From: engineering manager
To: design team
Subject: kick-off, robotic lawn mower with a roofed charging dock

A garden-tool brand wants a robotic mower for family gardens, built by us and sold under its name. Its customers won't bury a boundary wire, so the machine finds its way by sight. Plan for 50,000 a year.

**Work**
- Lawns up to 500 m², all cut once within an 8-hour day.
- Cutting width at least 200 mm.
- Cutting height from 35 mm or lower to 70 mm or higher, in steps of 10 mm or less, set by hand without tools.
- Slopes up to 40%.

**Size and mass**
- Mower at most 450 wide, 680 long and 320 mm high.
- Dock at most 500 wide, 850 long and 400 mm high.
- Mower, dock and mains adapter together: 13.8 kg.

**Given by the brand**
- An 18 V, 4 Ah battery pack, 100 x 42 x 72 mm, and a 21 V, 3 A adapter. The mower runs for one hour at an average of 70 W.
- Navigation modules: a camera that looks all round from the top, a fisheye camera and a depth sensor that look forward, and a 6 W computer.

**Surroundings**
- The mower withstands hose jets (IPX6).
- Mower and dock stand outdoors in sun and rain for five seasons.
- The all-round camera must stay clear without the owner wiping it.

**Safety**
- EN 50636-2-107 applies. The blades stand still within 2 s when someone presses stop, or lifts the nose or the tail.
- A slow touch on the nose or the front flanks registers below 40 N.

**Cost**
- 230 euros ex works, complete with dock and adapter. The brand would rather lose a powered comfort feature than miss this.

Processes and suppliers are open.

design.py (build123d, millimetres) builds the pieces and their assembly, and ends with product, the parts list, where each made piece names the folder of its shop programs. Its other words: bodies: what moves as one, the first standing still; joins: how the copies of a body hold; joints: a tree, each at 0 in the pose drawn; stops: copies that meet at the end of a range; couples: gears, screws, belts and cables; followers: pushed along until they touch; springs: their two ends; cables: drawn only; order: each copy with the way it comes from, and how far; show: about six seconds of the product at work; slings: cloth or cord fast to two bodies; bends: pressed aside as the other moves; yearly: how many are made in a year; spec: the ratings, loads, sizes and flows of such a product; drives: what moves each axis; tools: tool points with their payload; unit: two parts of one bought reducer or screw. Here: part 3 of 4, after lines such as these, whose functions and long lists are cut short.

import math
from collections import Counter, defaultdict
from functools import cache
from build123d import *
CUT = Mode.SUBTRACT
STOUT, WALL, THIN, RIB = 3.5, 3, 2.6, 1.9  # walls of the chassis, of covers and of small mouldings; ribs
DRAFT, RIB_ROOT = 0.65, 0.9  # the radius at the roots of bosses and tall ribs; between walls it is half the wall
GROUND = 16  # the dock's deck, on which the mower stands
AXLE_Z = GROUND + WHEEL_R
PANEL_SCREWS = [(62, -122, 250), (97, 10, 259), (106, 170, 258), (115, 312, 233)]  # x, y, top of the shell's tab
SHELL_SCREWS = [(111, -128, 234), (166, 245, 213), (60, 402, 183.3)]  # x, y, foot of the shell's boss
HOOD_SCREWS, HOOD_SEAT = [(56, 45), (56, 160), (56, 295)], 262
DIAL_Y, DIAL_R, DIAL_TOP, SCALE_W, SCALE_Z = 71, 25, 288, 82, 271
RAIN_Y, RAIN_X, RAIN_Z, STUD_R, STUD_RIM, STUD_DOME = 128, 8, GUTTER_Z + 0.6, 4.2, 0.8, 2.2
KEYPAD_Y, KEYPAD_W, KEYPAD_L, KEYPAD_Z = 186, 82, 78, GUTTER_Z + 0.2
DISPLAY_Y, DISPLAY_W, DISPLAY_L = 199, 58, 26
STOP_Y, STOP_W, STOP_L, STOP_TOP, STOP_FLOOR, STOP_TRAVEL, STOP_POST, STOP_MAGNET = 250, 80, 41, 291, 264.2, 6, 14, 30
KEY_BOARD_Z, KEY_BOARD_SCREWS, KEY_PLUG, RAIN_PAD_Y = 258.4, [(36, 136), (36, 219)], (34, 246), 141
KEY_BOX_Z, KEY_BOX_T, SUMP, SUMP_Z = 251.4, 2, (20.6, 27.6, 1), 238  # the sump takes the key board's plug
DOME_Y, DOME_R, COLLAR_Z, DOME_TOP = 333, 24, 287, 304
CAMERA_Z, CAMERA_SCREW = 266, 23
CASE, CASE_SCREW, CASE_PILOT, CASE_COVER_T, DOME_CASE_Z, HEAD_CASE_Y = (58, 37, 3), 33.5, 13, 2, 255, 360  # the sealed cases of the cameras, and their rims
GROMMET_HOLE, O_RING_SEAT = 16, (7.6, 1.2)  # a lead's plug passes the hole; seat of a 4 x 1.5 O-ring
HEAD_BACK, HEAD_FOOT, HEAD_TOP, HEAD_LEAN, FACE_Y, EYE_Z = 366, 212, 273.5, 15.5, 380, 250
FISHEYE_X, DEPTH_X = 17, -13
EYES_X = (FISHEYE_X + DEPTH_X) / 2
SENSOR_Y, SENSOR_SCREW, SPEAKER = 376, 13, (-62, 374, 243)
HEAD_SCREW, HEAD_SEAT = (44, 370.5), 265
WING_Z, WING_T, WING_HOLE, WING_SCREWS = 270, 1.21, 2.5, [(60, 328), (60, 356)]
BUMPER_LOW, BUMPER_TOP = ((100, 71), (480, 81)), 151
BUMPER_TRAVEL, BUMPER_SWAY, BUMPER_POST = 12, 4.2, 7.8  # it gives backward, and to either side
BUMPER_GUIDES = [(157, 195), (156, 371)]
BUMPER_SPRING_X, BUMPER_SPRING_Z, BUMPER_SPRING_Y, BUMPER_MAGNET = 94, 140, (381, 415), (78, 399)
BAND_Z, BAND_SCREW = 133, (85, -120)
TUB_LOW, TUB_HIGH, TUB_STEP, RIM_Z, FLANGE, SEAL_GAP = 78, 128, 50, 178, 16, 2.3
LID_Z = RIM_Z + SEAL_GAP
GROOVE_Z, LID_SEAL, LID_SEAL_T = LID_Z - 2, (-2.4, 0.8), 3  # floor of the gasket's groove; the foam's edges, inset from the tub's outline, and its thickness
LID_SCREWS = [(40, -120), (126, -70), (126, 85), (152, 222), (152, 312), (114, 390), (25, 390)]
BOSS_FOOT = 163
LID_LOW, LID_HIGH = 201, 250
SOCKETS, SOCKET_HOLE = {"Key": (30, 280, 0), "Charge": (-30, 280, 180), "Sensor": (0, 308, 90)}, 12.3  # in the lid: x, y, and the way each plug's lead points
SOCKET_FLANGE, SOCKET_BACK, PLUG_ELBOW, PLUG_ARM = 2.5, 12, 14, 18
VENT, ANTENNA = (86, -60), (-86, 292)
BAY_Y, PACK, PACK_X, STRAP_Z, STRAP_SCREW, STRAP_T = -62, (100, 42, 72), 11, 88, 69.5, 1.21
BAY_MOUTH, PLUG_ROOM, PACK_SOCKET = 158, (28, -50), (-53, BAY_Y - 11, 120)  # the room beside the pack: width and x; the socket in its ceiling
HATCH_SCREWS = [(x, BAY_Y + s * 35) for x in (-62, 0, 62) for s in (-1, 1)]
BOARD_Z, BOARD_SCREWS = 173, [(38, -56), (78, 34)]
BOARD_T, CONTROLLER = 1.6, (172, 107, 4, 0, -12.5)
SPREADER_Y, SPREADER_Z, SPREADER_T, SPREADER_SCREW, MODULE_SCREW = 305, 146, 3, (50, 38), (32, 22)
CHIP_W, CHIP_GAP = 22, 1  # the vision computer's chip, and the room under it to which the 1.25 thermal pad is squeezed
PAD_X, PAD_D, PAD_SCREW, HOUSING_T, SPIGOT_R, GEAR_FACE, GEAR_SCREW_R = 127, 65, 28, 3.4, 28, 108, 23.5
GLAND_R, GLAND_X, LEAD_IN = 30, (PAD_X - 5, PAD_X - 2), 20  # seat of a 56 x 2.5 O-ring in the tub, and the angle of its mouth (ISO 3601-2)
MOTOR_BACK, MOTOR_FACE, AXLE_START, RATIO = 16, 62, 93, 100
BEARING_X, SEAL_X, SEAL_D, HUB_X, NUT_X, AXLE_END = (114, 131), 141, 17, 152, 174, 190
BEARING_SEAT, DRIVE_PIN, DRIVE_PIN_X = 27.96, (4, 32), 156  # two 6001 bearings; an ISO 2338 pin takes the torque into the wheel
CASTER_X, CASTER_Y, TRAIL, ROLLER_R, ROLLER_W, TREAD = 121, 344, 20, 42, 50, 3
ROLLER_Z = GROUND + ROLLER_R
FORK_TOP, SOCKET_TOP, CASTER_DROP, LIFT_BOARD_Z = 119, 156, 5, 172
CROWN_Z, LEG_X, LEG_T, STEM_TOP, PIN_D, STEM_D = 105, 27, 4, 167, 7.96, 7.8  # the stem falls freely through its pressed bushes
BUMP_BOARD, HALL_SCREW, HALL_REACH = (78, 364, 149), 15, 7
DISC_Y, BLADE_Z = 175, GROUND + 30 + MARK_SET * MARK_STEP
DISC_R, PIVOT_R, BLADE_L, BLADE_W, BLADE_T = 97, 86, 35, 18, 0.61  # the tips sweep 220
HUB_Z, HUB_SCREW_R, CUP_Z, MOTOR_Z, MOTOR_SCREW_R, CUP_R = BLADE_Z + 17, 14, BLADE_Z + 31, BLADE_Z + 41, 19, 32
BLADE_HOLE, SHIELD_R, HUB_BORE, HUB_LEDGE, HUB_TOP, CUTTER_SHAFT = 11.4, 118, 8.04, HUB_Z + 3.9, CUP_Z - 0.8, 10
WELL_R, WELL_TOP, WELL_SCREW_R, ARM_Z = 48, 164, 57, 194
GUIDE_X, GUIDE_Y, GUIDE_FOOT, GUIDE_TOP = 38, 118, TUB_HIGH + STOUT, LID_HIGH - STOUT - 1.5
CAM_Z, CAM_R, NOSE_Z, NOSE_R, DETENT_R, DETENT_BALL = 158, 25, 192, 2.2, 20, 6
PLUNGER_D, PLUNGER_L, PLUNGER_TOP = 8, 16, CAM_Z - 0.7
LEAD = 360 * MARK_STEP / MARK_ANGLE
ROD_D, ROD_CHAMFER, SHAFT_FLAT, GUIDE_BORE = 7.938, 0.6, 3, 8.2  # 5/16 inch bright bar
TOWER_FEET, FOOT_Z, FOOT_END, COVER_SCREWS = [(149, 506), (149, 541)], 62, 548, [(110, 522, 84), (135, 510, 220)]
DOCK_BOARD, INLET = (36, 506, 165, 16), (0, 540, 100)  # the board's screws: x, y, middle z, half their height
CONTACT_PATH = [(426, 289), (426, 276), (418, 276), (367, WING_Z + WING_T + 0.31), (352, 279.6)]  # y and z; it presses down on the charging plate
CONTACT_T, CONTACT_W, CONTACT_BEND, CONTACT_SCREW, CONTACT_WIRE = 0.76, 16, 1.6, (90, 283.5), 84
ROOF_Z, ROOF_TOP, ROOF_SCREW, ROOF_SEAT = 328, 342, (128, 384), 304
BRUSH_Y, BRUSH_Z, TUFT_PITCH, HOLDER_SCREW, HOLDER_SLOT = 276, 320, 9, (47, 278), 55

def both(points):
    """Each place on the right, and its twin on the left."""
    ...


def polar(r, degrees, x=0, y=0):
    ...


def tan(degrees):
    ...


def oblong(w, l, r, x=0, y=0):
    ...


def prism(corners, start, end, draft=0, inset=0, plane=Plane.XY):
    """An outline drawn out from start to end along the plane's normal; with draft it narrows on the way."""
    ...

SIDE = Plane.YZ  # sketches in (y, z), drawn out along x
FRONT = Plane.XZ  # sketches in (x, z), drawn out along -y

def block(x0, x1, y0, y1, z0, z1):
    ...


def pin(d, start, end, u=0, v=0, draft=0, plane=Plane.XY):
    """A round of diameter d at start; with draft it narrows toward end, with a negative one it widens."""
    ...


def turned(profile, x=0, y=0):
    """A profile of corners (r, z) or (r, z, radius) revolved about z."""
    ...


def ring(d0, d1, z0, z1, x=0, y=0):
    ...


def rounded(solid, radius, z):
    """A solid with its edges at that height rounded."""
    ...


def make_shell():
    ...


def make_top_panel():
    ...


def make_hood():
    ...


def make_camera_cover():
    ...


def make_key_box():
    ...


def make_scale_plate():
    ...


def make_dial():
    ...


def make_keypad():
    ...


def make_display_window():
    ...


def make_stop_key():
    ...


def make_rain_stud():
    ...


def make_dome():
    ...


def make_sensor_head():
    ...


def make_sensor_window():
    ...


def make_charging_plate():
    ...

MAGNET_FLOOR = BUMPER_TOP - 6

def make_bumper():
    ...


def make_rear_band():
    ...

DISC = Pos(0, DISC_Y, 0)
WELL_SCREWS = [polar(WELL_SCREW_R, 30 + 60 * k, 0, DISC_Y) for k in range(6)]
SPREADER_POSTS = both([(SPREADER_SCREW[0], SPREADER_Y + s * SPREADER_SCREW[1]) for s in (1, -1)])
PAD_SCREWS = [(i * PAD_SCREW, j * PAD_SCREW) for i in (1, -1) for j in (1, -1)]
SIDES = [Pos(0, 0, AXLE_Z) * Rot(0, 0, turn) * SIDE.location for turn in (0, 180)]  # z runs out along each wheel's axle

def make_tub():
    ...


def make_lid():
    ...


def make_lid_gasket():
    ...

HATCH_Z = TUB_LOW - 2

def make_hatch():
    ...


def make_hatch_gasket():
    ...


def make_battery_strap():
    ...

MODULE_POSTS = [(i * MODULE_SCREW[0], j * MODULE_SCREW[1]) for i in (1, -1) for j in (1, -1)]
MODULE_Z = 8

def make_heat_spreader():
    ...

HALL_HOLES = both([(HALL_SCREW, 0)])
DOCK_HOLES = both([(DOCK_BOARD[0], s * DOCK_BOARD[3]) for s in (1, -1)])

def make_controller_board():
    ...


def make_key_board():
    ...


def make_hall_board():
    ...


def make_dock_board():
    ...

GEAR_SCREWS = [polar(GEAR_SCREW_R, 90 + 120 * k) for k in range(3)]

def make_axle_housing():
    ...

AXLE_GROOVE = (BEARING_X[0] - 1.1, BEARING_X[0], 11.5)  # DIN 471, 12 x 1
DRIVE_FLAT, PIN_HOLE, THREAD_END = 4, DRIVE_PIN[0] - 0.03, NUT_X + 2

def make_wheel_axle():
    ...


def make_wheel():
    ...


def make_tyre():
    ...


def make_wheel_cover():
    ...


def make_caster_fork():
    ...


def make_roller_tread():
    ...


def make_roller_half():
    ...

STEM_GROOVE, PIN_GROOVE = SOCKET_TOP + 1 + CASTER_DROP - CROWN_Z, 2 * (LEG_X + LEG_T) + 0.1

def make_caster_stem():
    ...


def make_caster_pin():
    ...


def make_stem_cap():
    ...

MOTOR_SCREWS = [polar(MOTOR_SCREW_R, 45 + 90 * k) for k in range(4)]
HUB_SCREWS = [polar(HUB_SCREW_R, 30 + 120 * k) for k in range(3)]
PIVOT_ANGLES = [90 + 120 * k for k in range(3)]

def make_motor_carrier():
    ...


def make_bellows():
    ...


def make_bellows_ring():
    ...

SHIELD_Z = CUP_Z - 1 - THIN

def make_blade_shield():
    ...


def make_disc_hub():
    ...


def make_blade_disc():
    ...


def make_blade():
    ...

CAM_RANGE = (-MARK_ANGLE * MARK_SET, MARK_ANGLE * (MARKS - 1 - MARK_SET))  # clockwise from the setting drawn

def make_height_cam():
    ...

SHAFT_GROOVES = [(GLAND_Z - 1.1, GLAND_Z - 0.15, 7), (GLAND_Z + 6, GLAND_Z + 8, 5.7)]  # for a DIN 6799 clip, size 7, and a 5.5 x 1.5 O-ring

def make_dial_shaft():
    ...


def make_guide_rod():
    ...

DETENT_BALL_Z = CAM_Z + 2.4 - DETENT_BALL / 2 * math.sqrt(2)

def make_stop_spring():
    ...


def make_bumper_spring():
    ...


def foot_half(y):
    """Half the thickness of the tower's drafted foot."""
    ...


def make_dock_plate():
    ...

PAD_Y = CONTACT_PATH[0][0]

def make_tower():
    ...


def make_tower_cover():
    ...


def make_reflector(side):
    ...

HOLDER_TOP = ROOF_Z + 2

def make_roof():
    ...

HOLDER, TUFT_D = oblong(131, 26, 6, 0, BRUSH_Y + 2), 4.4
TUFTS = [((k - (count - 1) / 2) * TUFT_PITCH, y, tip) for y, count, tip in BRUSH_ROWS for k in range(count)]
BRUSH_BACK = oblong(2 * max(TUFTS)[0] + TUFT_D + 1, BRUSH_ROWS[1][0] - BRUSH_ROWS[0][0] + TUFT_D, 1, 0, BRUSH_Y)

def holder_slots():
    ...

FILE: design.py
def make_brush_holder():
    with BuildPart() as holder:
        add(prism(HOLDER, BRUSH_Z, HOLDER_TOP, 3))
        add(rounded(prism(HOLDER, BRUSH_Z - 1, HOLDER_TOP - THIN, 3, 2.2), RIB_ROOT, HOLDER_TOP - THIN), mode=CUT)
        add(prism(BRUSH_BACK, BRUSH_Z, HOLDER_TOP - 1, -1, -1.7))  # the channel for the brush
        add([prism(BRUSH_BACK, HOLDER_TOP - THIN, BRUSH_Z, -DRAFT, -0.05)] + [pin(4, BRUSH_Z, ROOF_TOP, x, y) for x, y in both([HOLDER_SCREW])], mode=CUT)
        add(holder_slots(), mode=CUT)
    return holder.part


def make_dock_contact():
    points = [Vector(p) for p in CONTACT_PATH]
    ways = [(b - a).normalized() for a, b in zip(points, points[1:])]
    sides = []
    for s in (1, -1):
        side = []
        for p, a, b in zip(points, ways[:1] + ways, ways + ways[-1:]):
            shift = Vector(-(a + b).Y, (a + b).X) * (s * CONTACT_T / 2 / (1 + a.dot(b)))
            bend = a.cross(b).Z
            side.append(((p + shift).X, (p + shift).Y, CONTACT_BEND + CONTACT_T * (bend * s < 0) if abs(bend) > 1e-6 else 0))
        sides += side[::s]
    with BuildPart() as contact:
        add(prism(sides, -CONTACT_W / 2, CONTACT_W / 2, plane=SIDE))
        add(pin(3.8, -PAD_Y - 2, -PAD_Y + 2, 0, CONTACT_SCREW[1], 0, FRONT), mode=CUT)
    return contact.part


# ---------------------------------------------------------------- bought parts

def made_of(*solids, less=()):
    with BuildPart() as part:
        add(list(solids))
        if less:
            add(list(less), mode=CUT)
    return part.part


def pan_head(d, high):
    """A pan head with its cross recess."""
    cross = [block(-a, a, -b, b, high * 0.45, high + 1) for a, b in ((d * 0.27, d * 0.06), (d * 0.06, d * 0.27))]
    return turned([(0, 0), (d / 2, 0), (d / 2, high * 0.55), (d * 0.33, high), (0, high)]).cut(*cross)


@cache
def make_tapping_screw(d, length):
    head = {2.2: (4.2, 1.8), 2.9: (5.5, 2.4), 3.5: (6.6, 2.9), 4.2: (8, 3.5)}[d]
    return made_of(pan_head(*head), turned([(0, -length), (d * 0.1, -length), (d / 2, d * 0.8 - length), (d / 2, 0), (0, 0)]))


@cache
def make_m4_screw(length):
    return made_of(pan_head(8, 3.1), pin(4, -length, 0))


def make_blade_screw():
    return made_of(pan_head(11, 2.4).moved(Pos(0, 0, 1.2)), pin(5.8, 0, 1.2), pin(4, -7, 0))


@cache
def make_sleeve(bore, outside, length, start=0):
    """Washers, spacers, inserts and bearing rings."""
    return made_of(ring(bore, outside, start, start + length))


def make_wheel_nut():
    with BuildPart() as nut:
        with BuildSketch():
            RegularPolygon(6.5, 6, major_radius=False)
        extrude(amount=6.8)
        add(pin(12.2, 6.8, 9.2, draft=20))
        add(pin(8, -1, 10), mode=CUT)
    return nut.part


def make_drive_pin():
    return made_of(pin(DRIVE_PIN[0], 0, DRIVE_PIN[1]))


def make_e_clip():
    return made_of(ring(7, 14, 0, 0.9), less=[prism([(-2.9, 0), (2.9, 0), (3.6, -8), (-3.6, -8)], -1, 2)])


def make_circlip():
    return made_of(ring(11.5, 15, 0, 1), *[pin(3.2, 0, 1, x, -6.8) for x in (3.3, -3.3)], less=[block(-1.6, 1.6, -10, 0, -1, 2)])


def make_shaft_seal(d, outside):
    r, h = d / 2, (outside - d) / 2
    case = [(0.93, 0), (1, 0.1), (1, 0.9), (0.93, 1), (0.76, 1), (0.72, 0.95), (0.72, 0.28)]
    lip = [(0.3, 0.28), (0.25, 0.42), (0.3, 0.56), (0.3, 0.95), (0.23, 0.95), (0, 0.72), (0.205, 0.28), (0.22, 0)]
    return made_of(turned([(r + a * h, b * 7) for a, b in case] + [(r + a * 7, b * 7) for a, b in lip]))


def make_o_ring(bore, cord):
    return made_of(Solid.make_torus((bore + cord) / 2, cord / 2))


def make_flanged_bush():
    return made_of(turned([(4.3, 1), (7.5, 1, 0.2), (7.5, 0), (5, 0), (5, -5.7), (5 - 0.8 * tan(30), -6.5), (4, -6.5), (4, 0.7)]))


def make_magnet(high=3):
    return made_of(pin(8, 0, high))


def make_ball():
    return made_of(Solid.make_sphere(DETENT_BALL / 2))


def make_plunger_body():
    r, foot = DETENT_BALL / 2, PLUNGER_TOP - PLUNGER_L
    return made_of(turned([(0, foot), (PLUNGER_D / 2 - 0.4, foot), (PLUNGER_D / 2, foot + 0.8), (PLUNGER_D / 2, PLUNGER_TOP), (r - 0.18, PLUNGER_TOP), (r + 0.05, PLUNGER_TOP - 0.6),
                           (r + 0.05, DETENT_BALL_Z - r - 1.4), (0, DETENT_BALL_Z - r - 1.4)]))


def make_grommet():
    r = GROMMET_HOLE / 2
    return made_of(turned([(2, 2, 0.4), (r + 1.6, 2, 0.8), (r + 1.6, 0), (r, 0), (r, -2), (r + 1.2, -2, 0.4), (r + 0.6, -4, 0.8), (2, -4, 0.4)]))


def make_vent():
    return made_of(pin(19, 0, 0.4))


def make_antenna():
    return made_of(prism(oblong(16, 46, 1), 0, 1))


def make_wheel_motor_stator():
    return made_of(pin(40, MOTOR_BACK, MOTOR_FACE), less=[pin(20.6, MOTOR_BACK + 7, MOTOR_FACE - 6), pin(5.06, MOTOR_BACK + 2, MOTOR_FACE)])


def make_wheel_motor_rotor():
    return made_of(pin(20, MOTOR_BACK + 7.2, MOTOR_FACE - 6.2), pin(5, MOTOR_BACK + 2.5, MOTOR_FACE + 8))


def make_reducer_case():
    return made_of(pin(40, MOTOR_FACE, GEAR_FACE), pin(54, GEAR_FACE - 4, GEAR_FACE),
                   less=[pin(30.1, MOTOR_FACE, GEAR_FACE - 6), pin(18.1, MOTOR_FACE, GEAR_FACE), *[pin(3.2, GEAR_FACE - 5, GEAR_FACE, u, v) for u, v in GEAR_SCREWS]])


def make_reducer_output():
    return made_of(pin(30, MOTOR_FACE + 0.2, GEAR_FACE - 6.2), pin(18, MOTOR_FACE + 1, GEAR_FACE),
                   less=[pin(5.6, MOTOR_FACE, MOTOR_FACE + 9), pin(10.02, AXLE_START - 1, GEAR_FACE) - block(-8, 8, DRIVE_FLAT + 0.03, 8, 80, 120)])


CUTTER_TOP = MOTOR_Z + 56


def make_cutter_stator():
    return made_of(pin(50, MOTOR_Z, CUTTER_TOP), less=[pin(27, MOTOR_Z + 11, CUTTER_TOP - 8), pin(CUTTER_SHAFT + 0.06, MOTOR_Z, CUTTER_TOP - 2), *[pin(4, MOTOR_Z, MOTOR_Z + 9, u, v) for u, v in MOTOR_SCREWS]])


def make_cutter_rotor():
    """The screw draws the hub against the shaft's shoulder; the end of the shaft and the end of its flat both stay 1 clear."""
    r = CUTTER_SHAFT / 2
    shaft = turned([(0, HUB_Z - 2), (4, HUB_Z - 2), (4, HUB_TOP), (r - 0.3, HUB_TOP), (r, HUB_TOP + 0.8), (r, CUTTER_TOP - 2.5), (0, CUTTER_TOP - 2.5)])
    return made_of(pin(26.4, MOTOR_Z + 11.1, CUTTER_TOP - 8.1), shaft, less=[block(-6, 6, SHAFT_FLAT, 6, HUB_Z - 3, HUB_LEDGE + 1), pin(4, HUB_Z - 3, HUB_Z + 10)])


def make_battery():
    return made_of(rounded(prism(oblong(PACK[0], PACK[1], 6), 0, PACK[2]), 2, PACK[2]))


def make_thermal_pad():
    return made_of(prism(oblong(CHIP_W, CHIP_W, 0), 0, CHIP_GAP))


def make_vision_module():
    chip = prism(oblong(CHIP_W, CHIP_W, 0), SPREADER_T + CHIP_GAP - MODULE_Z, 0)
    return made_of(prism(oblong(2 * MODULE_SCREW[0] + 10, 2 * MODULE_SCREW[1] + 10, 2), 0, BOARD_T), chip, block(-20, 20, -14, 8, BOARD_T, 4),
                   *[block(x - 6, x + 6, 17, 23, BOARD_T, 6) for x in (-18, 0, 18)], block(-4, 4, -24, -18, BOARD_T, 6),
                   block(-MODULE_SCREW[0] - 5, -MODULE_SCREW[0] + 2, -7, 7, BOARD_T, 7), less=[pin(3.2, -1, 3, *at) for at in MODULE_POSTS])


def make_panoramic_camera():
    lens = turned([(0, 0), (11, 0), (11, 16), (16, 20), (16, 26), (10, 32, 8), (0, 32)])
    return made_of(prism(oblong(2 * CAMERA_SCREW + 10, 30, 4), -2, 0), lens, block(-6, 6, -12, -7, -6, -2), less=[pin(3.2, -3, 1, x, 0) for x in (CAMERA_SCREW, -CAMERA_SCREW)])


def eye_module(*optics):
    """A sensor on its small board; it looks along +z."""
    return made_of(prism(oblong(24, 2 * SENSOR_SCREW + 8, 2), -BOARD_T, 0), block(-9, 9, -8, 8, -9, -BOARD_T), *optics, less=[pin(3.2, -3, 1, 0, y) for y in (SENSOR_SCREW, -SENSOR_SCREW)])


def make_fisheye_camera():
    return eye_module(turned([(0, 0), (7, 0), (7, 8), (4, 10.5, 4), (0, 10.5)]))


def make_depth_sensor():
    return eye_module(prism(oblong(20, 11, 2.5), 0, 9), pin(6, 9, 10.5, 4.5, 0), pin(4, 9, 10, -5, 0))


def make_speaker():
    return made_of(pin(20, 0, 2), pin(12, 2, 4))


def make_display():
    return made_of(prism(oblong(50, 19, 0.5), 0, 11.5))


def make_brush():
    root = HOLDER_TOP - THIN
    return made_of(prism(BRUSH_BACK, root - 1.2, root), *[pin(1.2, tip, root - 1, *polar(TUFT_D / 2 - 0.65 if k else 0, 60 * k, x, y)) for x, y, tip in TUFTS for k in range(7)])


def panel_socket(*inside):
    return made_of(pin(17, 0, SOCKET_FLANGE), pin(12, -SOCKET_BACK, 0), less=[pin(8, -7, 3).cut(*inside)])


def make_inlet_socket():
    return panel_socket(pin(2, -8, 1, 2, 0), pin(2, -8, 1, -2, 0))


def make_keyed_socket():
    return panel_socket(block(3, 5, -0.7, 0.7, -8, 1))


def make_angled_plug():
    """It stands on its socket's flange, and its lead leaves along x."""
    return made_of(pin(8, -9, 0) - block(2.9, 5, -0.8, 0.8, -9, 0), turned([(0, 0), (7.5, 0), (7.5, PLUG_ELBOW + 7, 3), (0, PLUG_ELBOW + 7)]), pin(11, 0, PLUG_ARM, 0, PLUG_ELBOW, 4, SIDE))


def make_inlet_nut():
    return made_of(prism([polar(9 / math.cos(math.pi / 6), 60 * k) for k in range(6)], 0, 6), less=[pin(12, -1, 7)])


DOWN = Rot(180, 0, 0)  # turns a screw to go in from below
FORWARD, BACKWARD = Rot(90, 0, 0), Rot(-90, 0, 0)  # a screw that is driven toward +y, or toward -y
CASTERS = [Pos(x, CASTER_Y, 0) for x in (CASTER_X, -CASTER_X)]

ROLLERS = [place * Pos(0, -TRAIL, ROLLER_Z) * Rot(0, 90, 0) for place in CASTERS]  # z runs along the roller's pin
HALVES = [place * Rot(turn, 0, 0) for place in ROLLERS for turn in (0, 180)]
BLADES = [DISC * Rot(0, 0, a) * Pos(PIVOT_R, 0, BLADE_Z) for a in PIVOT_ANGLES]
HALL_BOARDS = [*[Pos(s * (CASTER_X - HALL_REACH), CASTER_Y, LIFT_BOARD_Z) * Rot(0, 0, -90 * s) for s in (1, -1)], *[Pos(*at) for at in both([BUMP_BOARD])]]
DOCK_BOARD_AT = Pos(0, DOCK_BOARD[1], DOCK_BOARD[2]) * BACKWARD
CASE_COVERS = [Pos(0, DOME_Y, DOME_CASE_Z) * DOWN, Pos(EYES_X, HEAD_CASE_Y, EYE_Z) * FORWARD]
GROMMETS = [*[place * Pos(0, 0, CASE_COVER_T) for place in CASE_COVERS], Pos(*KEY_PLUG, SUMP_Z - KEY_BOX_T) * DOWN]
SOCKET_AT = {**{name: Pos(x, y, LID_LOW) * Rot(0, 0, way) for name, (x, y, way) in SOCKETS.items()}, "Battery": Pos(*PACK_SOCKET) * Rot(0, 0, 90) * DOWN}
PLUG_AT = {name: place * Pos(0, 0, SOCKET_FLANGE) for name, place in SOCKET_AT.items()}

if __name__ == "__main__":
    tap = make_tapping_screw
    wheel, tyre, wheel_cover, axle, housing = make_wheel(), make_tyre(), make_wheel_cover(), make_wheel_axle(), make_axle_housing()
    stator, rotor, reducer, output = make_wheel_motor_stator(), make_wheel_motor_rotor(), make_reducer_case(), make_reducer_output()
    fork, half, stem, caster_pin, cap, bush = make_caster_fork(), make_roller_half(), make_caster_stem(), make_caster_pin(), make_stem_cap(), make_flanged_bush()
    tread = make_roller_tread()
    clip, magnet, grommet, hall, blade, blade_screw = make_e_clip(), make_magnet(), make_grommet(), make_hall_board(), make_blade(), make_blade_screw()
    wing, contact, stud, guide, insert = make_charging_plate(), make_dock_contact(), make_rain_stud(), make_guide_rod(), make_sleeve(4, 5, 8, -8)
    socket, angled_plug, socket_nut, case_cover, small_ring = make_keyed_socket(), make_angled_plug(), make_inlet_nut(), make_camera_cover(), make_o_ring(4, 1.5)
    assembly = Compound(children=[
        make_dock_plate(),  # Dock plate-1
        make_tower(),  # Tower-1
        make_tower_cover(),  # Tower cover-1
        make_reflector(1),  # Right reflector-1
        make_reflector(-1),  # Left reflector-1
        make_roof(),  # Roof-1
        make_brush_holder(),  # Brush holder-1
        make_brush(),  # Brush-1
        *[Pos(x, 0, 0) * contact for x, _ in both([CONTACT_SCREW])],  # Dock contact
        DOCK_BOARD_AT * make_dock_board(),  # Dock board-1
        Pos(INLET[0], INLET[1] + WALL, INLET[2]) * BACKWARD * make_inlet_socket(),  # Inlet socket-1
        Pos(*INLET) * FORWARD * make_inlet_nut(),  # Inlet nut-1
        *[Pos(x, y, FOOT_Z + foot_half(y - 2)) * tap(4.2, 13) for x, y in both(TOWER_FEET)],  # Tower screw
        *[Pos(x, y + WALL, z) * BACKWARD * tap(4.2, 16) for x, y, z in both(COVER_SCREWS)],  # Cover screw
        *[DOCK_BOARD_AT * Pos(u, v, BOARD_T) * tap(2.9, 9.5) for u, v in DOCK_HOLES],  # Dock board screw
        *[Pos(x, PAD_Y - CONTACT_T / 2, z) * FORWARD * tap(3.5, 13) for x, z in both([CONTACT_SCREW])],  # Contact screw
        *[Pos(x, y, ROOF_SEAT + THIN) * tap(3.5, 13) for x, y in both([ROOF_SCREW])],  # Roof screw
        *[Pos(x, y, HOLDER_TOP - THIN) * DOWN * tap(3.5, 10) for x, y in both([HOLDER_SCREW])],  # Holder screw

        make_tub(),  # Tub-1
        make_lid(),  # Lid-1
        Pos(0, 0, GROOVE_Z) * make_lid_gasket(),  # Lid gasket-1
        *[Pos(x, y, LID_Z + WALL) * tap(4.2, 16) for x, y in both(LID_SCREWS)],  # Lid screw
        SOCKET_AT["Key"] * socket,  # Key socket-1
        PLUG_AT["Key"] * angled_plug,  # Key plug-1
        SOCKET_AT["Charge"] * socket,  # Charge socket-1
        PLUG_AT["Charge"] * angled_plug,  # Charge plug-1
        SOCKET_AT["Sensor"] * socket,  # Sensor socket-1
        PLUG_AT["Sensor"] * angled_plug,  # Sensor plug-1
        SOCKET_AT["Battery"] * socket,  # Battery socket-1
        PLUG_AT["Battery"] * angled_plug,  # Battery plug-1
        *[Pos(x, y, LID_LOW - STOUT) * DOWN * socket_nut for x, y, _ in SOCKETS.values()],  # Socket nut
        Pos(*PACK_SOCKET) * Pos(0, 0, WALL) * Rot(0, 0, 90) * socket_nut,  # Bay nut-1
        Pos(*VENT, LID_LOW) * make_vent(),  # Vent-1
        Pos(*ANTENNA, LID_LOW - STOUT) * DOWN * make_antenna(),  # Antenna-1
        Pos(PACK_X, BAY_Y, STRAP_Z) * make_battery(),  # Battery-1
        Pos(0, BAY_Y, STRAP_Z - STRAP_T) * make_battery_strap(),  # Battery strap-1
        *[Pos(x, BAY_Y, STRAP_Z - STRAP_T) * DOWN * tap(4.2, 13) for x in (STRAP_SCREW, -STRAP_SCREW)],  # Strap screw
        Pos(0, BAY_Y, HATCH_Z) * make_hatch(),  # Hatch-1
        Pos(0, BAY_Y, HATCH_Z) * make_hatch_gasket(),  # Hatch gasket-1
        *[Pos(x, y, TUB_LOW) * DOWN * insert for x, y in HATCH_SCREWS],  # Hatch insert
        *[Pos(x, y, HATCH_Z - THIN) * DOWN * make_m4_screw(12) for x, y in HATCH_SCREWS],  # Hatch screw
        Pos(0, 0, BOARD_Z) * make_controller_board(),  # Controller board-1
        *[Pos(x, y, BOARD_Z + BOARD_T) * tap(2.9, 9.5) for x, y in both(BOARD_SCREWS)],  # Controller screw
        *[place * hall for place in HALL_BOARDS[:2]],  # Lift board
        *[place * hall for place in HALL_BOARDS[2:]],  # Bumper board
        *[place * Pos(u, v, BOARD_T) * tap(2.9, 9.5) for place in HALL_BOARDS for u, v in HALL_HOLES],  # Hall screw
        Pos(0, SPREADER_Y, SPREADER_Z) * make_heat_spreader(),  # Heat spreader-1
        *[Pos(x, y, SPREADER_Z + SPREADER_T) * tap(3.5, 13) for x, y in SPREADER_POSTS],  # Spreader screw
        Pos(0, SPREADER_Y, SPREADER_Z + SPREADER_T) * make_thermal_pad(),  # Thermal pad-1
        Pos(0, SPREADER_Y, SPREADER_Z + MODULE_Z) * make_vision_module(),  # Vision computer-1
        *[Pos(u, SPREADER_Y + v, SPREADER_Z + MODULE_Z + BOARD_T) * tap(2.9, 9.5) for u, v in MODULE_POSTS],  # Computer screw

        *[side * housing for side in SIDES],  # Axle housing
        *[side * Pos(0, 0, sum(GLAND_X) / 2) * make_o_ring(56, 2.5) for side in SIDES],  # Housing seal
        *[side * Pos(u, v, PAD_X + HOUSING_T) * tap(4.2, 13) for side in SIDES for u, v in PAD_SCREWS],  # Housing screw
        *[side * stator for side in SIDES],  # Wheel motor stator
        *[side * rotor for side in SIDES],  # Wheel motor rotor
        *[side * reducer for side in SIDES],  # Reducer case
        *[side * output for side in SIDES],  # Reducer output
        *[side * Pos(u, v, GEAR_FACE - 4) * DOWN * tap(2.9, 13) for side in SIDES for u, v in GEAR_SCREWS],  # Reducer screw
        *[side * Pos(0, 0, z) * make_sleeve(17.2, 28, 8) for side in SIDES for z in BEARING_X],  # Axle bearing outer ring
        *[side * Pos(0, 0, z) * make_sleeve(12, 17.1, 8) for side in SIDES for z in BEARING_X],  # Axle bearing inner ring
        *[side * Pos(0, 0, SEAL_X) * make_shaft_seal(SEAL_D, 30) for side in SIDES],  # Axle seal
        *[side * axle for side in SIDES],  # Wheel axle
        *[side * Pos(-DRIVE_PIN[1] / 2, 0, DRIVE_PIN_X) * Rot(0, 90, 0) * make_drive_pin() for side in SIDES],  # Drive pin
        *[side * Pos(0, 0, AXLE_GROOVE[0] + 0.05) * make_circlip() for side in SIDES],  # Axle circlip
        *[side * wheel for side in SIDES],  # Wheel
        *[side * tyre for side in SIDES],  # Tyre
        *[side * Pos(0, 0, NUT_X) * make_sleeve(8.4, 21, 4) for side in SIDES],  # Wheel washer
        *[side * Pos(0, 0, NUT_X + 4) * make_wheel_nut() for side in SIDES],  # Wheel nut
        *[side * wheel_cover for side in SIDES],  # Wheel cover

        *[place * fork for place in CASTERS],  # Caster fork
        *[place * Pos(0, 0, CROWN_Z) * stem for place in CASTERS],  # Caster stem
        *[place * Pos(0, 0, CROWN_Z + STEM_GROOVE) * clip for place in CASTERS],  # Stem clip
        *[place * Pos(0, 0, STEM_TOP) * magnet for place in CASTERS],  # Lift magnet
        *[place * Pos(0, 0, SOCKET_TOP) * cap for place in CASTERS],  # Stem cap
        *[place * end * bush for place in CASTERS for end in (Pos(0, 0, FORK_TOP + 1) * DOWN, Pos(0, 0, SOCKET_TOP))],  # Stem bush
        *[place * half for place in HALVES],  # Roller half
        *[place * tread for place in HALVES],  # Roller tread
        *[place * Pos(0, 0, ROLLER_W / 2 - 10) * make_sleeve(12.6, 22, 7) for place in HALVES],  # Roller bearing outer ring
        *[place * Pos(0, 0, ROLLER_W / 2 - 10) * make_sleeve(8, 12.5, 7) for place in HALVES],  # Roller bearing inner ring
        *[place * Pos(0, 0, ROLLER_W / 2 - 3) * make_sleeve(8.2, 12, 5) for place in HALVES],  # Roller spacer
        *[place * Pos(0, 0, -LEG_X - LEG_T) * caster_pin for place in ROLLERS],  # Caster pin
        *[place * Pos(0, 0, PIN_GROOVE - LEG_X - LEG_T) * clip for place in ROLLERS],  # Pin clip

        DISC * make_motor_carrier(),  # Motor carrier-1
        DISC * make_cutter_stator(),  # Cutter motor stator-1
        DISC * make_cutter_rotor(),  # Cutter motor rotor-1
        DISC * Pos(0, 0, CUP_Z + 9) * DOWN * make_shaft_seal(CUTTER_SHAFT, 22),  # Cutter seal-1
        *[DISC * Pos(u, v, MOTOR_Z - O_RING_SEAT[1] / 2) * small_ring for u, v in MOTOR_SCREWS],  # Screw seal
        DISC * make_bellows(),  # Bellows-1
        DISC * Pos(0, 0, WELL_TOP) * make_bellows_ring(),  # Bellows ring-1
        *[Pos(x, y, WELL_TOP + 4) * tap(3.5, 13) for x, y in WELL_SCREWS],  # Ring screw
        DISC * make_blade_shield(),  # Blade shield-1
        *[DISC * Pos(u, v, SHIELD_Z) * DOWN * make_m4_screw(20) for u, v in MOTOR_SCREWS],  # Motor screw
        DISC * make_disc_hub(),  # Disc hub-1
        DISC * Pos(0, 0, HUB_Z - 4.6) * make_sleeve(4.3, 12, 1.6),  # Hub washer-1
        DISC * Pos(0, 0, HUB_Z - 4.6) * DOWN * make_m4_screw(12),  # Hub screw-1
        DISC * make_blade_disc(),  # Blade disc-1
        *[DISC * Pos(u, v, HUB_Z - 3) * DOWN * tap(3.5, 9.5) for u, v in HUB_SCREWS],  # Disc screw
        *[place * Pos(0, 0, 1) * DOWN * insert for place in BLADES],  # Blade insert
        *[place * Pos(0, 0, -0.15) * blade for place in BLADES],  # Blade
        *[place * Pos(0, 0, 1) * DOWN * blade_screw for place in BLADES],  # Blade screw
        *[Pos(x, GUIDE_Y, GUIDE_FOOT) * guide for x in (GUIDE_X, -GUIDE_X)],  # Guide rod
        Pos(0, DIAL_Y, 0) * make_height_cam(),  # Height cam-1
        Pos(0, DIAL_Y, 0) * make_dial_shaft(),  # Dial shaft-1
        Pos(0, DIAL_Y, SHAFT_GROOVES[0][0]) * clip,  # Shaft clip-1
        Pos(0, DIAL_Y, SHAFT_GROOVES[1][0] + 1) * make_o_ring(5.5, 1.5),  # Shaft seal-1
        Pos(0, DIAL_Y, 0) * make_dial(),  # Dial-1
        Pos(DETENT_R, DIAL_Y, 0) * make_plunger_body(),  # Detent plunger-1
        Pos(DETENT_R, DIAL_Y, DETENT_BALL_Z) * make_ball(),  # Detent ball-1

        make_bumper(),  # Bumper-1
        *[Pos(x, BUMPER_SPRING_Y[0], BUMPER_SPRING_Z) * BACKWARD * make_bumper_spring() for x in (BUMPER_SPRING_X, -BUMPER_SPRING_X)],  # Bumper spring
        *[Pos(x, y, MAGNET_FLOOR) * make_magnet(5) for x, y in both([BUMPER_MAGNET])],  # Bumper magnet
        *[Pos(x, y, BUMPER_TOP - WALL - 1.5) * make_sleeve(4.3, 20, 1.5) for x, y in both(BUMPER_GUIDES)],  # Bumper washer
        *[Pos(x, y, BUMPER_TOP - WALL - 1.5) * DOWN * tap(4.2, 16) for x, y in both(BUMPER_GUIDES)],  # Bumper screw
        make_rear_band(),  # Rear band-1
        *[Pos(x, y, BOSS_FOOT - WALL) * DOWN * tap(4.2, 13) for x, y in both([BAND_SCREW])],  # Band screw
        make_shell(),  # Shell-1
        *[Pos(x, y, z - WALL) * DOWN * tap(4.2, 16) for x, y, z in both(SHELL_SCREWS)],  # Shell screw
        make_top_panel(),  # Top panel-1
        *[Pos(x, y, z - WALL) * DOWN * tap(3.5, 10) for x, y, z in both(PANEL_SCREWS)],  # Panel screw
        make_hood(),  # Hood-1
        *[Pos(x, y, HOOD_SEAT - WALL) * DOWN * tap(3.5, 13) for x, y in both(HOOD_SCREWS)],  # Hood screw
        Pos(0, DIAL_Y, SCALE_Z - 1.5) * make_scale_plate(),  # Scale plate-1
        *[Pos(x, RAIN_Y, RAIN_Z) * stud for x in (RAIN_X, -RAIN_X)],  # Rain stud
        *[Pos(x, RAIN_Y, RAIN_Z - O_RING_SEAT[1] / 2) * small_ring for x in (RAIN_X, -RAIN_X)],  # Stud seal
        Pos(0, KEYPAD_Y, KEYPAD_Z - 1.5) * make_keypad(),  # Keypad-1
        Pos(0, DISPLAY_Y, KEYPAD_Z - 1.5) * make_display_window(),  # Display window-1
        Pos(0, 0, KEY_BOARD_Z) * make_key_board(),  # Key board-1
        Pos(0, DISPLAY_Y, KEY_BOARD_Z + BOARD_T) * make_display(),  # Display-1
        make_key_box(),  # Key box-1
        *[Pos(x, y, KEY_BOARD_Z - KEY_BOX_T) * DOWN * tap(2.9, 13) for x, y in both(KEY_BOARD_SCREWS)],  # Key board screw
        Pos(0, STOP_Y, 0) * make_stop_key(),  # Stop key-1
        *[Pos(x, STOP_Y, STOP_FLOOR) * make_stop_spring() for x in (STOP_POST, -STOP_POST)],  # Stop spring
        *[Pos(x, STOP_Y, STOP_FLOOR + STOP_TRAVEL + 0.5) * make_magnet(5) for x in (STOP_MAGNET, -STOP_MAGNET)],  # Stop magnet
        *[Pos(x, STOP_Y, STOP_FLOOR - 3.2) * make_sleeve(3.2, 9, 0.8) for x in (STOP_POST, -STOP_POST)],  # Stop washer
        *[Pos(x, STOP_Y, STOP_FLOOR - 3.2) * DOWN * tap(2.9, 19) for x in (STOP_POST, -STOP_POST)],  # Stop screw
        Pos(0, DOME_Y, 280) * make_dome(),  # Dome-1
        Pos(0, DOME_Y, CAMERA_Z) * make_panoramic_camera(),  # Panoramic camera-1
        *[Pos(x, DOME_Y, CAMERA_Z - 2) * DOWN * tap(2.9, 9.5) for x in (CAMERA_SCREW, -CAMERA_SCREW)],  # Camera screw
        *[place * wing for place in (Pos(0, 0, WING_Z), Pos(0, 0, WING_Z + WING_T) * Rot(0, 180, 0))],  # Charging plate
        *[Pos(x, y, WING_Z) * DOWN * tap(2.2, 6) for x, y in both(WING_SCREWS)],  # Plate screw
        make_sensor_head(),  # Sensor head-1
        *[Pos(x, y, HEAD_SEAT - THIN) * DOWN * tap(3.5, 13) for x, y in both([HEAD_SCREW])],  # Head screw
        make_sensor_window(),  # Sensor window-1
        Pos(FISHEYE_X, SENSOR_Y, EYE_Z) * BACKWARD * make_fisheye_camera(),  # Fisheye camera-1
        Pos(DEPTH_X, SENSOR_Y, EYE_Z) * BACKWARD * make_depth_sensor(),  # Depth sensor-1
        *[Pos(x, SENSOR_Y - BOARD_T, EYE_Z + s * SENSOR_SCREW) * FORWARD * tap(2.9, 8) for x in (FISHEYE_X, DEPTH_X) for s in (1, -1)],  # Sensor screw
        Pos(*SPEAKER) * FORWARD * make_speaker(),  # Speaker-1
        *[place * case_cover for place in CASE_COVERS],  # Camera cover
        *[place * Pos(x, 0, CASE_COVER_T) * tap(2.9, 9.5) for place in CASE_COVERS for x in (CASE_SCREW, -CASE_SCREW)],  # Case screw
        *[place * grommet for place in GROMMETS],  # Lead grommet
    ])


def n(name, *numbers):
    """The names of some copies of a piece."""
    return [f"{name}-{k}" for k in numbers]


def first(name, count):
    return n(name, *range(1, count + 1))


def of(name, unit, each):
    """The copies of a piece that belong to the right (1) or left (2) unit."""
    return n(name, *range((unit - 1) * each + 1, unit * each + 1))


def put(copies, way, travel=40, **more):
    return {"put": [copies] if isinstance(copies, str) else copies, "from": list(way), "travel": travel, **more}


UP, BELOW, AHEAD, BEHIND, RIGHT, LEFT = (0, 0, 1), (0, 0, -1), (0, 1, 0), (0, -1, 0), (1, 0, 0), (-1, 0, 0)
UNITS = {1: "right", 2: "left"}
BLACK, GREY, STEEL = "#26272a plastic", "#434448 plastic", "stainless steel"
MADE = {
    "Dock plate": ("PP", BLACK), "Tower": ("ASA", BLACK), "Tower cover": ("ASA", BLACK), "Roof": ("ASA", GREY), "Brush holder": ("ASA", BLACK),
    "Dock contact": ("phosphor bronze", "black nickel"), "Dock board": ("FR4", "green"),
    "Tub": ("PC-ABS", BLACK), "Lid": ("PC-ABS", BLACK), "Lid gasket": ("foam", "black foam"), "Hatch": ("ABS", BLACK), "Hatch gasket": ("foam", "black foam"),
    "Battery strap": ("stainless steel 304", STEEL), "Controller board": ("FR4", "green"), "Lift board": ("FR4", "green"), "Bumper board": ("FR4", "green"), "Key board": ("FR4", "green"),
    "Heat spreader": ("aluminium A380", "aluminium"), "Axle housing": ("PA6-GF30", BLACK), "Wheel axle": ("stainless steel 303", STEEL),
    "Wheel": ("PP", BLACK), "Tyre": ("TPE", "#2c2c2e rubber"), "Wheel cover": ("ASA", "#303134 plastic"),
    "Caster fork": ("PA6-GF30", BLACK), "Roller half": ("PP", BLACK), "Roller tread": ("TPE", "#2c2c2e rubber"), "Caster stem": ("stainless steel 304", STEEL), "Caster pin": ("stainless steel 304", STEEL),
    "Stem cap": ("TPE", "black rubber"), "Motor carrier": ("PA6-GF30", BLACK), "Bellows": ("rubber EPDM", "black rubber"), "Bellows ring": ("PA6-GF30", BLACK),
    "Blade shield": ("PA6-GF30", BLACK), "Disc hub": ("aluminium A380", "aluminium"), "Blade disc": ("PA6-GF30", BLACK), "Blade": ("stainless steel 420", STEEL),
    "Guide rod": ("stainless steel 304", STEEL), "Height cam": ("acetal (POM)", "white plastic"), "Dial shaft": ("stainless steel 303", STEEL), "Dial": ("ASA", GREY),
    "Bumper spring": ("stainless steel 304", STEEL), "Stop spring": ("stainless steel 304", STEEL),
    "Bumper": ("PP", "#303134 plastic"), "Rear band": ("PP", BLACK), "Shell": ("ASA", "#ececf0 plastic"), "Top panel": ("ASA", GREY), "Hood": ("ASA", GREY),
    "Key box": ("ABS", BLACK), "Scale plate": ("ASA", GREY), "Rain stud": ("stainless steel 304", STEEL), "Keypad": ("TPU", "#55565a plastic"), "Display window": ("PC", "#222326 plastic"),
    "Stop key": ("ASA", "#cc1c20 plastic"), "Dome": ("PC", "clear"), "Charging plate": ("brass C260", "black nickel"), "Sensor head": ("ASA", BLACK), "Sensor window": ("PC", "clear"),
    "Camera cover": ("ABS", BLACK)}
STANDARD = {
    "TAPPING 4.2x16": ["Cover screw", "Lid screw", "Bumper screw", "Shell screw"], "TAPPING 4.2x13": ["Band screw", "Tower screw", "Strap screw", "Housing screw"],
    "TAPPING 3.5x13": ["Contact screw", "Roof screw", "Spreader screw", "Ring screw", "Hood screw", "Head screw"], "TAPPING 3.5x9.5": ["Disc screw"], "TAPPING 3.5x10": ["Panel screw", "Holder screw"],
    "TAPPING 2.9x13": ["Reducer screw", "Key board screw"], "TAPPING 2.9x8": ["Sensor screw"], "TAPPING 2.2x6": ["Plate screw"],
    "TAPPING 2.9x9.5": ["Dock board screw", "Controller screw", "Hall screw", "Computer screw", "Camera screw", "Case screw"], "TAPPING 2.9x19": ["Stop screw"],
    "ISO7045 M4x12": ["Hatch screw", "Hub screw"], "ISO7045 M4x20": ["Motor screw"],  # hub and motor screws have a locking patch
    "INSERT M4x8": ["Hatch insert", "Blade insert"], "ISO7040 M8": ["Wheel nut"], "ISO4035 M12x1": ["Inlet nut", "Socket nut", "Bay nut"],
    "DIN6799 7": ["Stem clip", "Pin clip", "Shaft clip"], "MAGNET 8x3": ["Lift magnet"], "MAGNET 8x5": ["Stop magnet", "Bumper magnet"], "ISO2338 4x32": ["Drive pin"],
    "ORING 56x2.5": ["Housing seal"], "ORING 5.5x1.5": ["Shaft seal"], "ORING 4x1.5": ["Screw seal", "Stud seal"]}
GEARMOTOR = "brushless motor 18 V 20 W 4600 rpm with Hall sensors and planetary gearbox 100:1, 40 mm"
CUTTER_MOTOR = "brushless motor 18 V 60 W 2600 rpm with Hall sensors, 50 mm, shaft 10 stepped to 8"
AXLE_BEARING, ROLLER_BEARING = "sealed ball bearing 6001-2RS, 12 x 28 x 8", "sealed ball bearing 608-2RS, 8 x 22 x 7"
PLUNGER = "press-in ball plunger 8 x 16, ball 6, 15 to 30 N, stainless"
POLES = {"Key": "12-pole 30 V 1.5 A", "Charge": "two-pole 30 V 5 A", "Sensor": "17-pole 30 V 1.5 A", "Battery": "three-pole 30 V 12 A"}
SHEETING = "self-adhesive prismatic reflective sheeting, cut to shape"
UNITS_BOUGHT = {  # name as sold, material, finish, grams
    "Wheel motor stator": (GEARMOTOR, "steel", "zinc steel", 250), "Wheel motor rotor": (GEARMOTOR, "steel", "steel", 80),
    "Reducer case": (GEARMOTOR, "steel", "steel", 190), "Reducer output": (GEARMOTOR, "steel", "steel", 180),
    "Cutter motor stator": (CUTTER_MOTOR, "steel", "aluminium", 380), "Cutter motor rotor": (CUTTER_MOTOR, "steel", "steel", 150),
    "Axle bearing outer ring": (AXLE_BEARING, "steel", "steel", 15), "Axle bearing inner ring": (AXLE_BEARING, "steel", "steel", 7),
    "Roller bearing outer ring": (ROLLER_BEARING, "steel", "steel", 8), "Roller bearing inner ring": (ROLLER_BEARING, "steel", "steel", 4),
    "Battery": ("lithium-ion pack 18 V 4 Ah, 5S2P 18650, with protection and thermistor", "ABS", "blue plastic", 600),
    "Vision computer": ("vision computer module 5 V 6 W with Wi-Fi and Bluetooth", "FR4", "green", 45),
    "Thermal pad": ("self-adhesive soft thermal pad 22 x 22 x 1.25, 3 W/mK", "silicone", "grey rubber", 1.8),
    "Panoramic camera": ("panoramic camera module 3.3 V 0.5 W", "glass", "black plastic", 40), "Fisheye camera": ("fisheye camera module 150 degrees 3.3 V 0.4 W", "glass", "black plastic", 10),
    "Depth sensor": ("3D time-of-flight sensor module 3.3 V 1 W", "glass", "black plastic", 12), "Speaker": ("waterproof film-cone speaker, 20 mm, 8 ohm, 1 W", "steel", "black plastic", 3),
    "Display": ("four-digit LED display 50 x 19 with I2C driver, 3.3 V", "PC", "black plastic", 9), "Antenna": ("self-adhesive Wi-Fi antenna 46 x 16", "FR4", "black plastic", 2),
    "Vent": ("self-adhesive membrane vent on a polyester ring, 19 mm", "PET", "white plastic", 0.2), "Brush": ("tufted strip brush, two staggered rows of nylon bristles on a flexible back, cut to 77 mm", "PA6", "black plastic", 6),
    "Right reflector": (SHEETING, "acrylic", "#8b96a2 plastic", 3), "Left reflector": (SHEETING, "acrylic", "#8b96a2 plastic", 3),
    "Lead grommet": ("sealing grommet for a 16 mm hole and a 4 mm lead, 2 mm panel", "rubber EPDM", "black rubber", 1.6),
    **{f"{name} socket": (f"sealed {poles} panel socket, keyed, M12 x 1", "PA6", "black plastic", 5) for name, poles in POLES.items()},
    **{f"{name} plug": (f"sealed {poles} angled push-pull plug, keyed", "PA6", "black plastic", 8) for name, poles in POLES.items()},
    "Detent plunger": (PLUNGER, STEEL, STEEL, 3.6), "Detent ball": (PLUNGER, STEEL, STEEL, 0.9),
    "Inlet socket": ("sealed two-pole panel socket 30 V 5 A, keyed, M12 x 1", "PA6", "black plastic", 5),
    "Axle seal": ("rotary shaft seal 17 x 30 x 7, type A, nbr", "rubber", "black rubber", 7), "Cutter seal": ("rotary shaft seal 10 x 22 x 7, type A, nbr", "rubber", "black rubber", 4.5),
    "Axle circlip": ("shaft circlip DIN 471 12 x 1, groove 11.5 x 1.1", "spring steel", "blackened spring steel", 0.5),
    "Stem bush": ("flanged plain bush 8 x 10 x 7.5, flange 15, acetal", "acetal (POM)", "dark grey plastic", 0.45), "Roller spacer": ("spacer sleeve 8.2 x 12 x 5, nylon", "PA6", "black plastic", 0.4),
    "Wheel washer": ("thick washer DIN 7349 M8, 8.4 x 21 x 4, stainless", STEEL, STEEL, 9.2), "Hub washer": ("thick washer DIN 7349 M4, 4.3 x 12 x 1.6, stainless", STEEL, STEEL, 1.2),
    "Bumper washer": ("penny washer M4, 4.3 x 20 x 1.5, stainless", STEEL, STEEL, 3.5),
    "Stop washer": ("large washer ISO 7093 M3, stainless", STEEL, STEEL, 0.4), "Blade screw": ("mower blade shoulder screw M4 x 7, shoulder 5.8 x 1.2, stainless, with locking patch", STEEL, STEEL, 2.5)}


def thread(male, d, pitch, u, v, z0, z1):
    return {"male": male, "d": d, "pitch": pitch, "from": [u, v, z0], "to": [u, v, z1]}


MORE = {
    "Cutter motor stator": {"threads": [thread(False, 4, 0.7, u, v, MOTOR_Z, MOTOR_Z + 9) for u, v in MOTOR_SCREWS]},
    "Cutter motor rotor": {"threads": [thread(False, 4, 0.7, 0, 0, HUB_Z - 2, HUB_Z + 10)]}, "Blade screw": {"threads": [thread(True, 4, 0.7, 0, 0, 0, -7)]},
    **{f"{name} socket": {"threads": [thread(True, 12, 1, 0, 0, -SOCKET_BACK, -1)]} for name in ("Inlet", *POLES)}, "Wheel axle": {"threads": [thread(True, 8, 1.25, 0, 0, THREAD_END, AXLE_END)]},
    **{name: {"flexible": True} for name in ("Dock contact", "Brush", "Lead grommet", "Axle circlip")}}
PIECES = {**{name: {"folder": name.lower().replace(" ", "_"), "material": material, "finish": finish} for name, (material, finish) in MADE.items()},
          **{name: {"bought": size, **({"finish": STEEL} if "screw" in name or "nut" in name else {})} for size, names in STANDARD.items() for name in names},
          **{name: dict(zip(("bought", "material", "finish", "grams"), row)) for name, row in UNITS_BOUGHT.items()}}

DOCK = [*[f"{name}-1" for name in ("Dock plate", "Tower", "Tower cover", "Right reflector", "Left reflector", "Roof", "Brush holder", "Brush", "Dock board", "Inlet socket", "Inlet nut")],
        *[copy for name in ("Dock contact", "Contact screw", "Roof screw", "Holder screw") for copy in first(name, 2)], *first("Tower screw", 4), *first("Cover screw", 4), *first("Dock board screw", 4)]
CHASSIS = [copy for count, names in {
    1: ["Tub", "Lid", "Lid gasket", "Vent", "Antenna", "Battery", "Battery strap", "Hatch", "Hatch gasket", "Controller board", "Heat spreader", "Thermal pad", "Vision computer", "Bellows ring",
        "Detent plunger", "Rear band", "Shell", "Top panel", "Hood", "Scale plate", "Keypad", "Display window", "Key board", "Key box", "Display", "Dome", "Panoramic camera", "Sensor head",
        "Sensor window", "Fisheye camera", "Depth sensor", "Speaker", "Bay nut", *[f"{name} {half}" for name in POLES for half in ("socket", "plug")]],
    2: ["Camera cover", "Stud seal", "Strap screw", "Axle housing", "Housing seal", "Wheel motor stator", "Reducer case", "Axle seal", "Stem cap", "Guide rod", "Bumper spring", "Band screw", "Rain stud",
        "Stop spring", "Camera screw", "Charging plate", "Head screw", "Lift board", "Bumper board"], 3: ["Socket nut", "Lead grommet"],
    4: ["Case screw", "Controller screw", "Spreader screw", "Computer screw", "Axle bearing outer ring", "Stem bush", "Bumper washer", "Bumper screw", "Key board screw", "Plate screw", "Sensor screw"],
    6: ["Hatch insert", "Hatch screw", "Reducer screw", "Shell screw", "Hood screw", "Ring screw"], 8: ["Hall screw", "Housing screw", "Panel screw"], 14: ["Lid screw"]}.items()
    for name in names for copy in first(name, count)]
BODIES = {
    "dock": DOCK, "chassis": CHASSIS,
    **{f"{side} wheel": [*[f"{name}-{k}" for name in ("Wheel axle", "Drive pin", "Axle circlip", "Wheel", "Tyre", "Wheel washer", "Wheel nut", "Wheel cover", "Reducer output")],
                         *of("Axle bearing inner ring", k, 2)] for k, side in UNITS.items()},
    **{f"{side} rotor": n("Wheel motor rotor", k) for k, side in UNITS.items()},
    **{f"{side} fork": [*[f"{name}-{k}" for name in ("Caster fork", "Caster stem", "Stem clip", "Lift magnet", "Caster pin", "Pin clip")],
                        *of("Roller spacer", k, 2), *of("Roller bearing inner ring", k, 2)] for k, side in UNITS.items()},
    **{f"{side} roller": of("Roller half", k, 2) + of("Roller bearing outer ring", k, 2) + of("Roller tread", k, 2) for k, side in UNITS.items()},
    "carrier": ["Motor carrier-1", "Cutter motor stator-1", "Cutter seal-1", "Bellows-1", "Blade shield-1", *first("Motor screw", 4), *first("Screw seal", 4)],
    "disc": ["Cutter motor rotor-1", "Disc hub-1", "Hub washer-1", "Hub screw-1", "Blade disc-1", *first("Disc screw", 3), *first("Blade insert", 3), *first("Blade screw", 3)],
    **{f"blade {k}": n("Blade", k) for k in (1, 2, 3)},
    "dial": ["Height cam-1", "Dial shaft-1", "Shaft clip-1", "Shaft seal-1", "Dial-1"], "detent": ["Detent ball-1"],
    "bumper": ["Bumper-1", *first("Bumper magnet", 2)],
    "stop key": ["Stop key-1", *first("Stop magnet", 2), *first("Stop washer", 2), *first("Stop screw", 2)]}

JOINS = [
    ["Right reflector-1", "Tower-1", "glue"], ["Left reflector-1", "Tower-1", "glue"], ["Brush-1", "Brush holder-1", "glue"],
    ["Hatch gasket-1", "Hatch-1", "glue"], ["Thermal pad-1", "Heat spreader-1", "glue"],
    ["Vent-1", "Lid-1", "glue"], ["Antenna-1", "Lid-1", "glue"], ["Cutter seal-1", "Motor carrier-1", "press"], ["Dial-1", "Dial shaft-1", "press"],
    *[[f"{name}-1", "Hood-1", "glue"] for name in ("Scale plate", "Keypad", "Display window", "Dome")], ["Display-1", "Key board-1", "solder"],
    ["Key box-1", "Hood-1", "glue"], ["Camera cover-1", "Hood-1", "glue"], ["Camera cover-2", "Sensor head-1", "glue"],  # beads of silicone that only seal; screws hold them
    *[[grommet, wall, "snap"] for grommet, wall in zip(first("Lead grommet", 3), [*first("Camera cover", 2), "Key box-1"])],
    *[[f"{name} plug-1", f"{name} socket-1", "press"] for name in POLES],  # they latch inside
    ["Sensor window-1", "Sensor head-1", "glue"], ["Speaker-1", "Sensor head-1", "glue"],
    *[[copy, "Tub-1", "press"] for copy in first("Stem bush", 4) + first("Guide rod", 2) + first("Stem cap", 2) + ["Detent plunger-1"]],
    *[[copy, "Tub-1", "press"] for copy in first("Hatch insert", 6)], *[[copy, "Blade disc-1", "press"] for copy in first("Blade insert", 3)],  # knurled inserts, set hot
    *[[f"{name}-{k}", f"Roller half-{k}", way] for name, way in (("Roller bearing outer ring", "press"), ("Roller tread", "overmould")) for k in (1, 2, 3, 4)],
    *[join for k in UNITS for join in (
        [f"Rain stud-{k}", "Hood-1", "press"], [f"Stop magnet-{k}", "Stop key-1", "glue"], [f"Bumper magnet-{k}", "Bumper-1", "press"],
        [f"Tyre-{k}", f"Wheel-{k}", "overmould"], [f"Wheel cover-{k}", f"Wheel-{k}", "snap"], [f"Axle seal-{k}", f"Axle housing-{k}", "press"], [f"Drive pin-{k}", f"Wheel axle-{k}", "press"],
        *[[copy, f"Axle housing-{k}", "press"] for copy in of("Axle bearing outer ring", k, 2)], *[[copy, f"Wheel axle-{k}", "press"] for copy in of("Axle bearing inner ring", k, 2)],
        [f"Caster fork-{k}", f"Caster stem-{k}", "overmould"], [f"Lift magnet-{k}", f"Caster stem-{k}", "glue"], [*of("Roller half", k, 2), "weld"],
        [f"Housing seal-{k}", f"Axle housing-{k}", "press"])]]  # the O-ring is only slipped on; the tub squeezes it


def joint(name, kind, on, moves, at, axis, **more):
    return {"name": name, "type": kind, "on": on, "moves": moves, "at": list(at), "axis": list(axis), **more}


UNDOCKED, BACKED_OUT, SWIVEL_RUN = 560, 330, 3 * TRAIL
BUMPER_SWING = round(math.degrees((BUMPER_SWAY - 0.1) / (BUMPER_GUIDES[1][1] - BUMPER_GUIDES[0][1])), 1)

JOINTS = [
    joint("travel", "slide", "dock", "chassis", (0, 0, GROUND), BEHIND, range=[0, UNDOCKED], loose=True),  # the mower rolls and steers freely on its wheels
    *[each for s, side in zip((1, -1), UNITS.values()) for each in (
        joint(f"{side} wheel", "hinge", "chassis", f"{side} wheel", (s * BEARING_X[1], 0, AXLE_Z), LEFT),
        joint(f"{side} rotor", "hinge", "chassis", f"{side} rotor", (s * MOTOR_FACE, 0, AXLE_Z), LEFT),
        joint(f"{side} caster", "turn-slide", "chassis", f"{side} fork", (s * CASTER_X, CASTER_Y, FORK_TOP), BELOW, range={"slide": [0, CASTER_DROP], "turn": [-180, 180]},
              after={"travel": UNDOCKED}, lifted=True, holds_by="load"),  # the swivel is endless, in the dock too; the ground holds the fork up until the nose is lifted
        joint(f"{side} roller", "hinge", f"{side} fork", f"{side} roller", (s * CASTER_X, CASTER_Y - TRAIL, ROLLER_Z), LEFT))],
    joint("dial", "hinge", "chassis", "dial", (0, DIAL_Y, CAM_Z), BELOW, range=list(CAM_RANGE), holds_by=["Detent ball-1", "Height cam-1"]),
    joint("detent", "slide", "chassis", "detent", (DETENT_R, DIAL_Y, DETENT_BALL_Z), UP, range=[-1.3, 0]),
    joint("cutter lift", "slide", "chassis", "carrier", (GUIDE_X, GUIDE_Y, ARM_Z), UP, range=[LEAD * a / 360 for a in CAM_RANGE]),  # rods and ramp are greased
    joint("blade disc", "hinge", "carrier", "disc", (0, DISC_Y, MOTOR_Z), BELOW),
    *[joint(f"blade {k}", "hinge", "disc", f"blade {k}", (*polar(PIVOT_R, a, 0, DISC_Y), BLADE_Z), UP) for k, a in enumerate(PIVOT_ANGLES, 1)],
    joint("bumper", "turn-slide", "chassis", "bumper", (0, BUMPER_GUIDES[0][1], BUMPER_TOP), BEHIND, about=list(UP), range={"slide": [0, BUMPER_TRAVEL], "turn": [-BUMPER_SWING, BUMPER_SWING]},
          after={"bumper.slide": 8}),  # it floats on its four posts, and leaves their Vs as it swings
    joint("stop key", "slide", "chassis", "stop key", (STOP_POST, STOP_Y, STOP_FLOOR), BELOW, range=[0, STOP_TRAVEL])]


def drive_steps(k):
    out, back = (RIGHT, LEFT) if k == 1 else (LEFT, RIGHT)
    gearmotor = [f"{name}-{k}" for name in ("Wheel motor stator", "Wheel motor rotor", "Reducer case", "Reducer output")]
    inner, outer = [[f"Axle bearing outer ring-{i}", f"Axle bearing inner ring-{i}"] for i in (2 * k - 1, 2 * k)]
    return [{"group": f"drive {k}", "steps": [
        {"put": n("Axle housing", k)}, put(outer, out), put(f"Axle seal-{k}", out),
        put(f"Wheel axle-{k}", out, 80),  # a sleeve through the empty inner seat backs the outer bearing's inner ring
        put(inner, back),  # pressed on both rings at once, with the axle's end and the housing on the anvil
        put(f"Drive pin-{k}", AHEAD), put(f"Axle circlip-{k}", back), put(gearmotor, back), put(of("Reducer screw", k, 3), back, 20),
        put(f"Housing seal-{k}", back, 130)]},
        put(f"@drive {k}", out, 140), put(of("Housing screw", k, 4), out, 20)]


def caster_steps(k):
    return [{"group": f"roller {k}", "steps": [
        {"put": n("Roller half", 2 * k - 1)}, put(f"Roller tread-{2 * k - 1}", RIGHT),
        {"group": f"half {k}", "steps": [{"put": n("Roller half", 2 * k)}, put(f"Roller tread-{2 * k}", LEFT)]}, put(f"@half {k}", LEFT),
        *[step for i, way in ((2 * k - 1, RIGHT), (2 * k, LEFT)) for step in (put([f"Roller bearing outer ring-{i}", f"Roller bearing inner ring-{i}"], way), put(f"Roller spacer-{i}", way))]]},
        {"group": f"caster {k}", "steps": [
            {"put": n("Caster fork", k)}, put(f"Caster stem-{k}", BELOW, 130), put(f"@roller {k}", BELOW, 80), put(f"Caster pin-{k}", LEFT, 80), put(f"Pin clip-{k}", AHEAD, 20)]},
        put(f"Stem bush-{2 * k - 1}", BELOW), put(f"Stem bush-{2 * k}", UP), put(f"@caster {k}", BELOW, 110), put(f"Stem clip-{k}", RIGHT if k == 1 else LEFT, 9),
        put(f"Lift magnet-{k}", UP), put(f"Stem cap-{k}", UP)]


def wheel_steps(k):
    out = RIGHT if k == 1 else LEFT
    return [{"group": f"wheel {k}", "steps": [{"put": n("Wheel", k)}, put(f"Tyre-{k}", out, 60)]},
            put(f"@wheel {k}", out, 70), *[put(f"{name}-{k}", out) for name in ("Wheel washer", "Wheel nut", "Wheel cover")]]


TOP_STEPS = [
    {"group": "head", "steps": [
        {"put": ["Sensor head-1"]}, put("Sensor window-1", AHEAD), put(["Fisheye camera-1", "Depth sensor-1", "Speaker-1"], BEHIND), put(first("Sensor screw", 4), BEHIND, 20),
        put("Camera cover-2", BEHIND), put(["Lead grommet-2", *of("Case screw", 2, 2)], BEHIND, 20)]},
    {"group": "hood", "steps": [
        {"put": ["Hood-1"]}, put(first("Stud seal", 2), UP), put(["Scale plate-1", "Keypad-1", "Dome-1", *first("Rain stud", 2)], UP), put("Display window-1", UP),
        put(first("Stop spring", 2), UP), {"group": "stop key", "steps": [{"put": ["Stop key-1"]}, put(first("Stop magnet", 2), BELOW)]}, put("@stop key", UP),
        put(first("Stop washer", 2), BELOW), put(first("Stop screw", 2), BELOW),
        {"group": "key board", "steps": [{"put": ["Key board-1"]}, put("Display-1", UP)]}, put("@key board", BELOW), put("Key box-1", BELOW), put(["Lead grommet-3", *first("Key board screw", 4)], BELOW),
        put("Panoramic camera-1", BELOW, 50), put(first("Camera screw", 2), BELOW), put("Camera cover-1", BELOW), put(["Lead grommet-1", *of("Case screw", 1, 2)], BELOW),
        put(first("Charging plate", 2), BELOW), put(first("Plate screw", 4), BELOW),
        put("@head", BELOW, 80), put(first("Head screw", 2), BELOW, 70)]},
    {"group": "top", "steps": [
        {"put": ["Shell-1"]}, put("Top panel-1", UP, 80), put(first("Panel screw", 8), BELOW, 130), put("@hood", UP, 90), put(first("Hood screw", 6), BELOW, 130)]}]
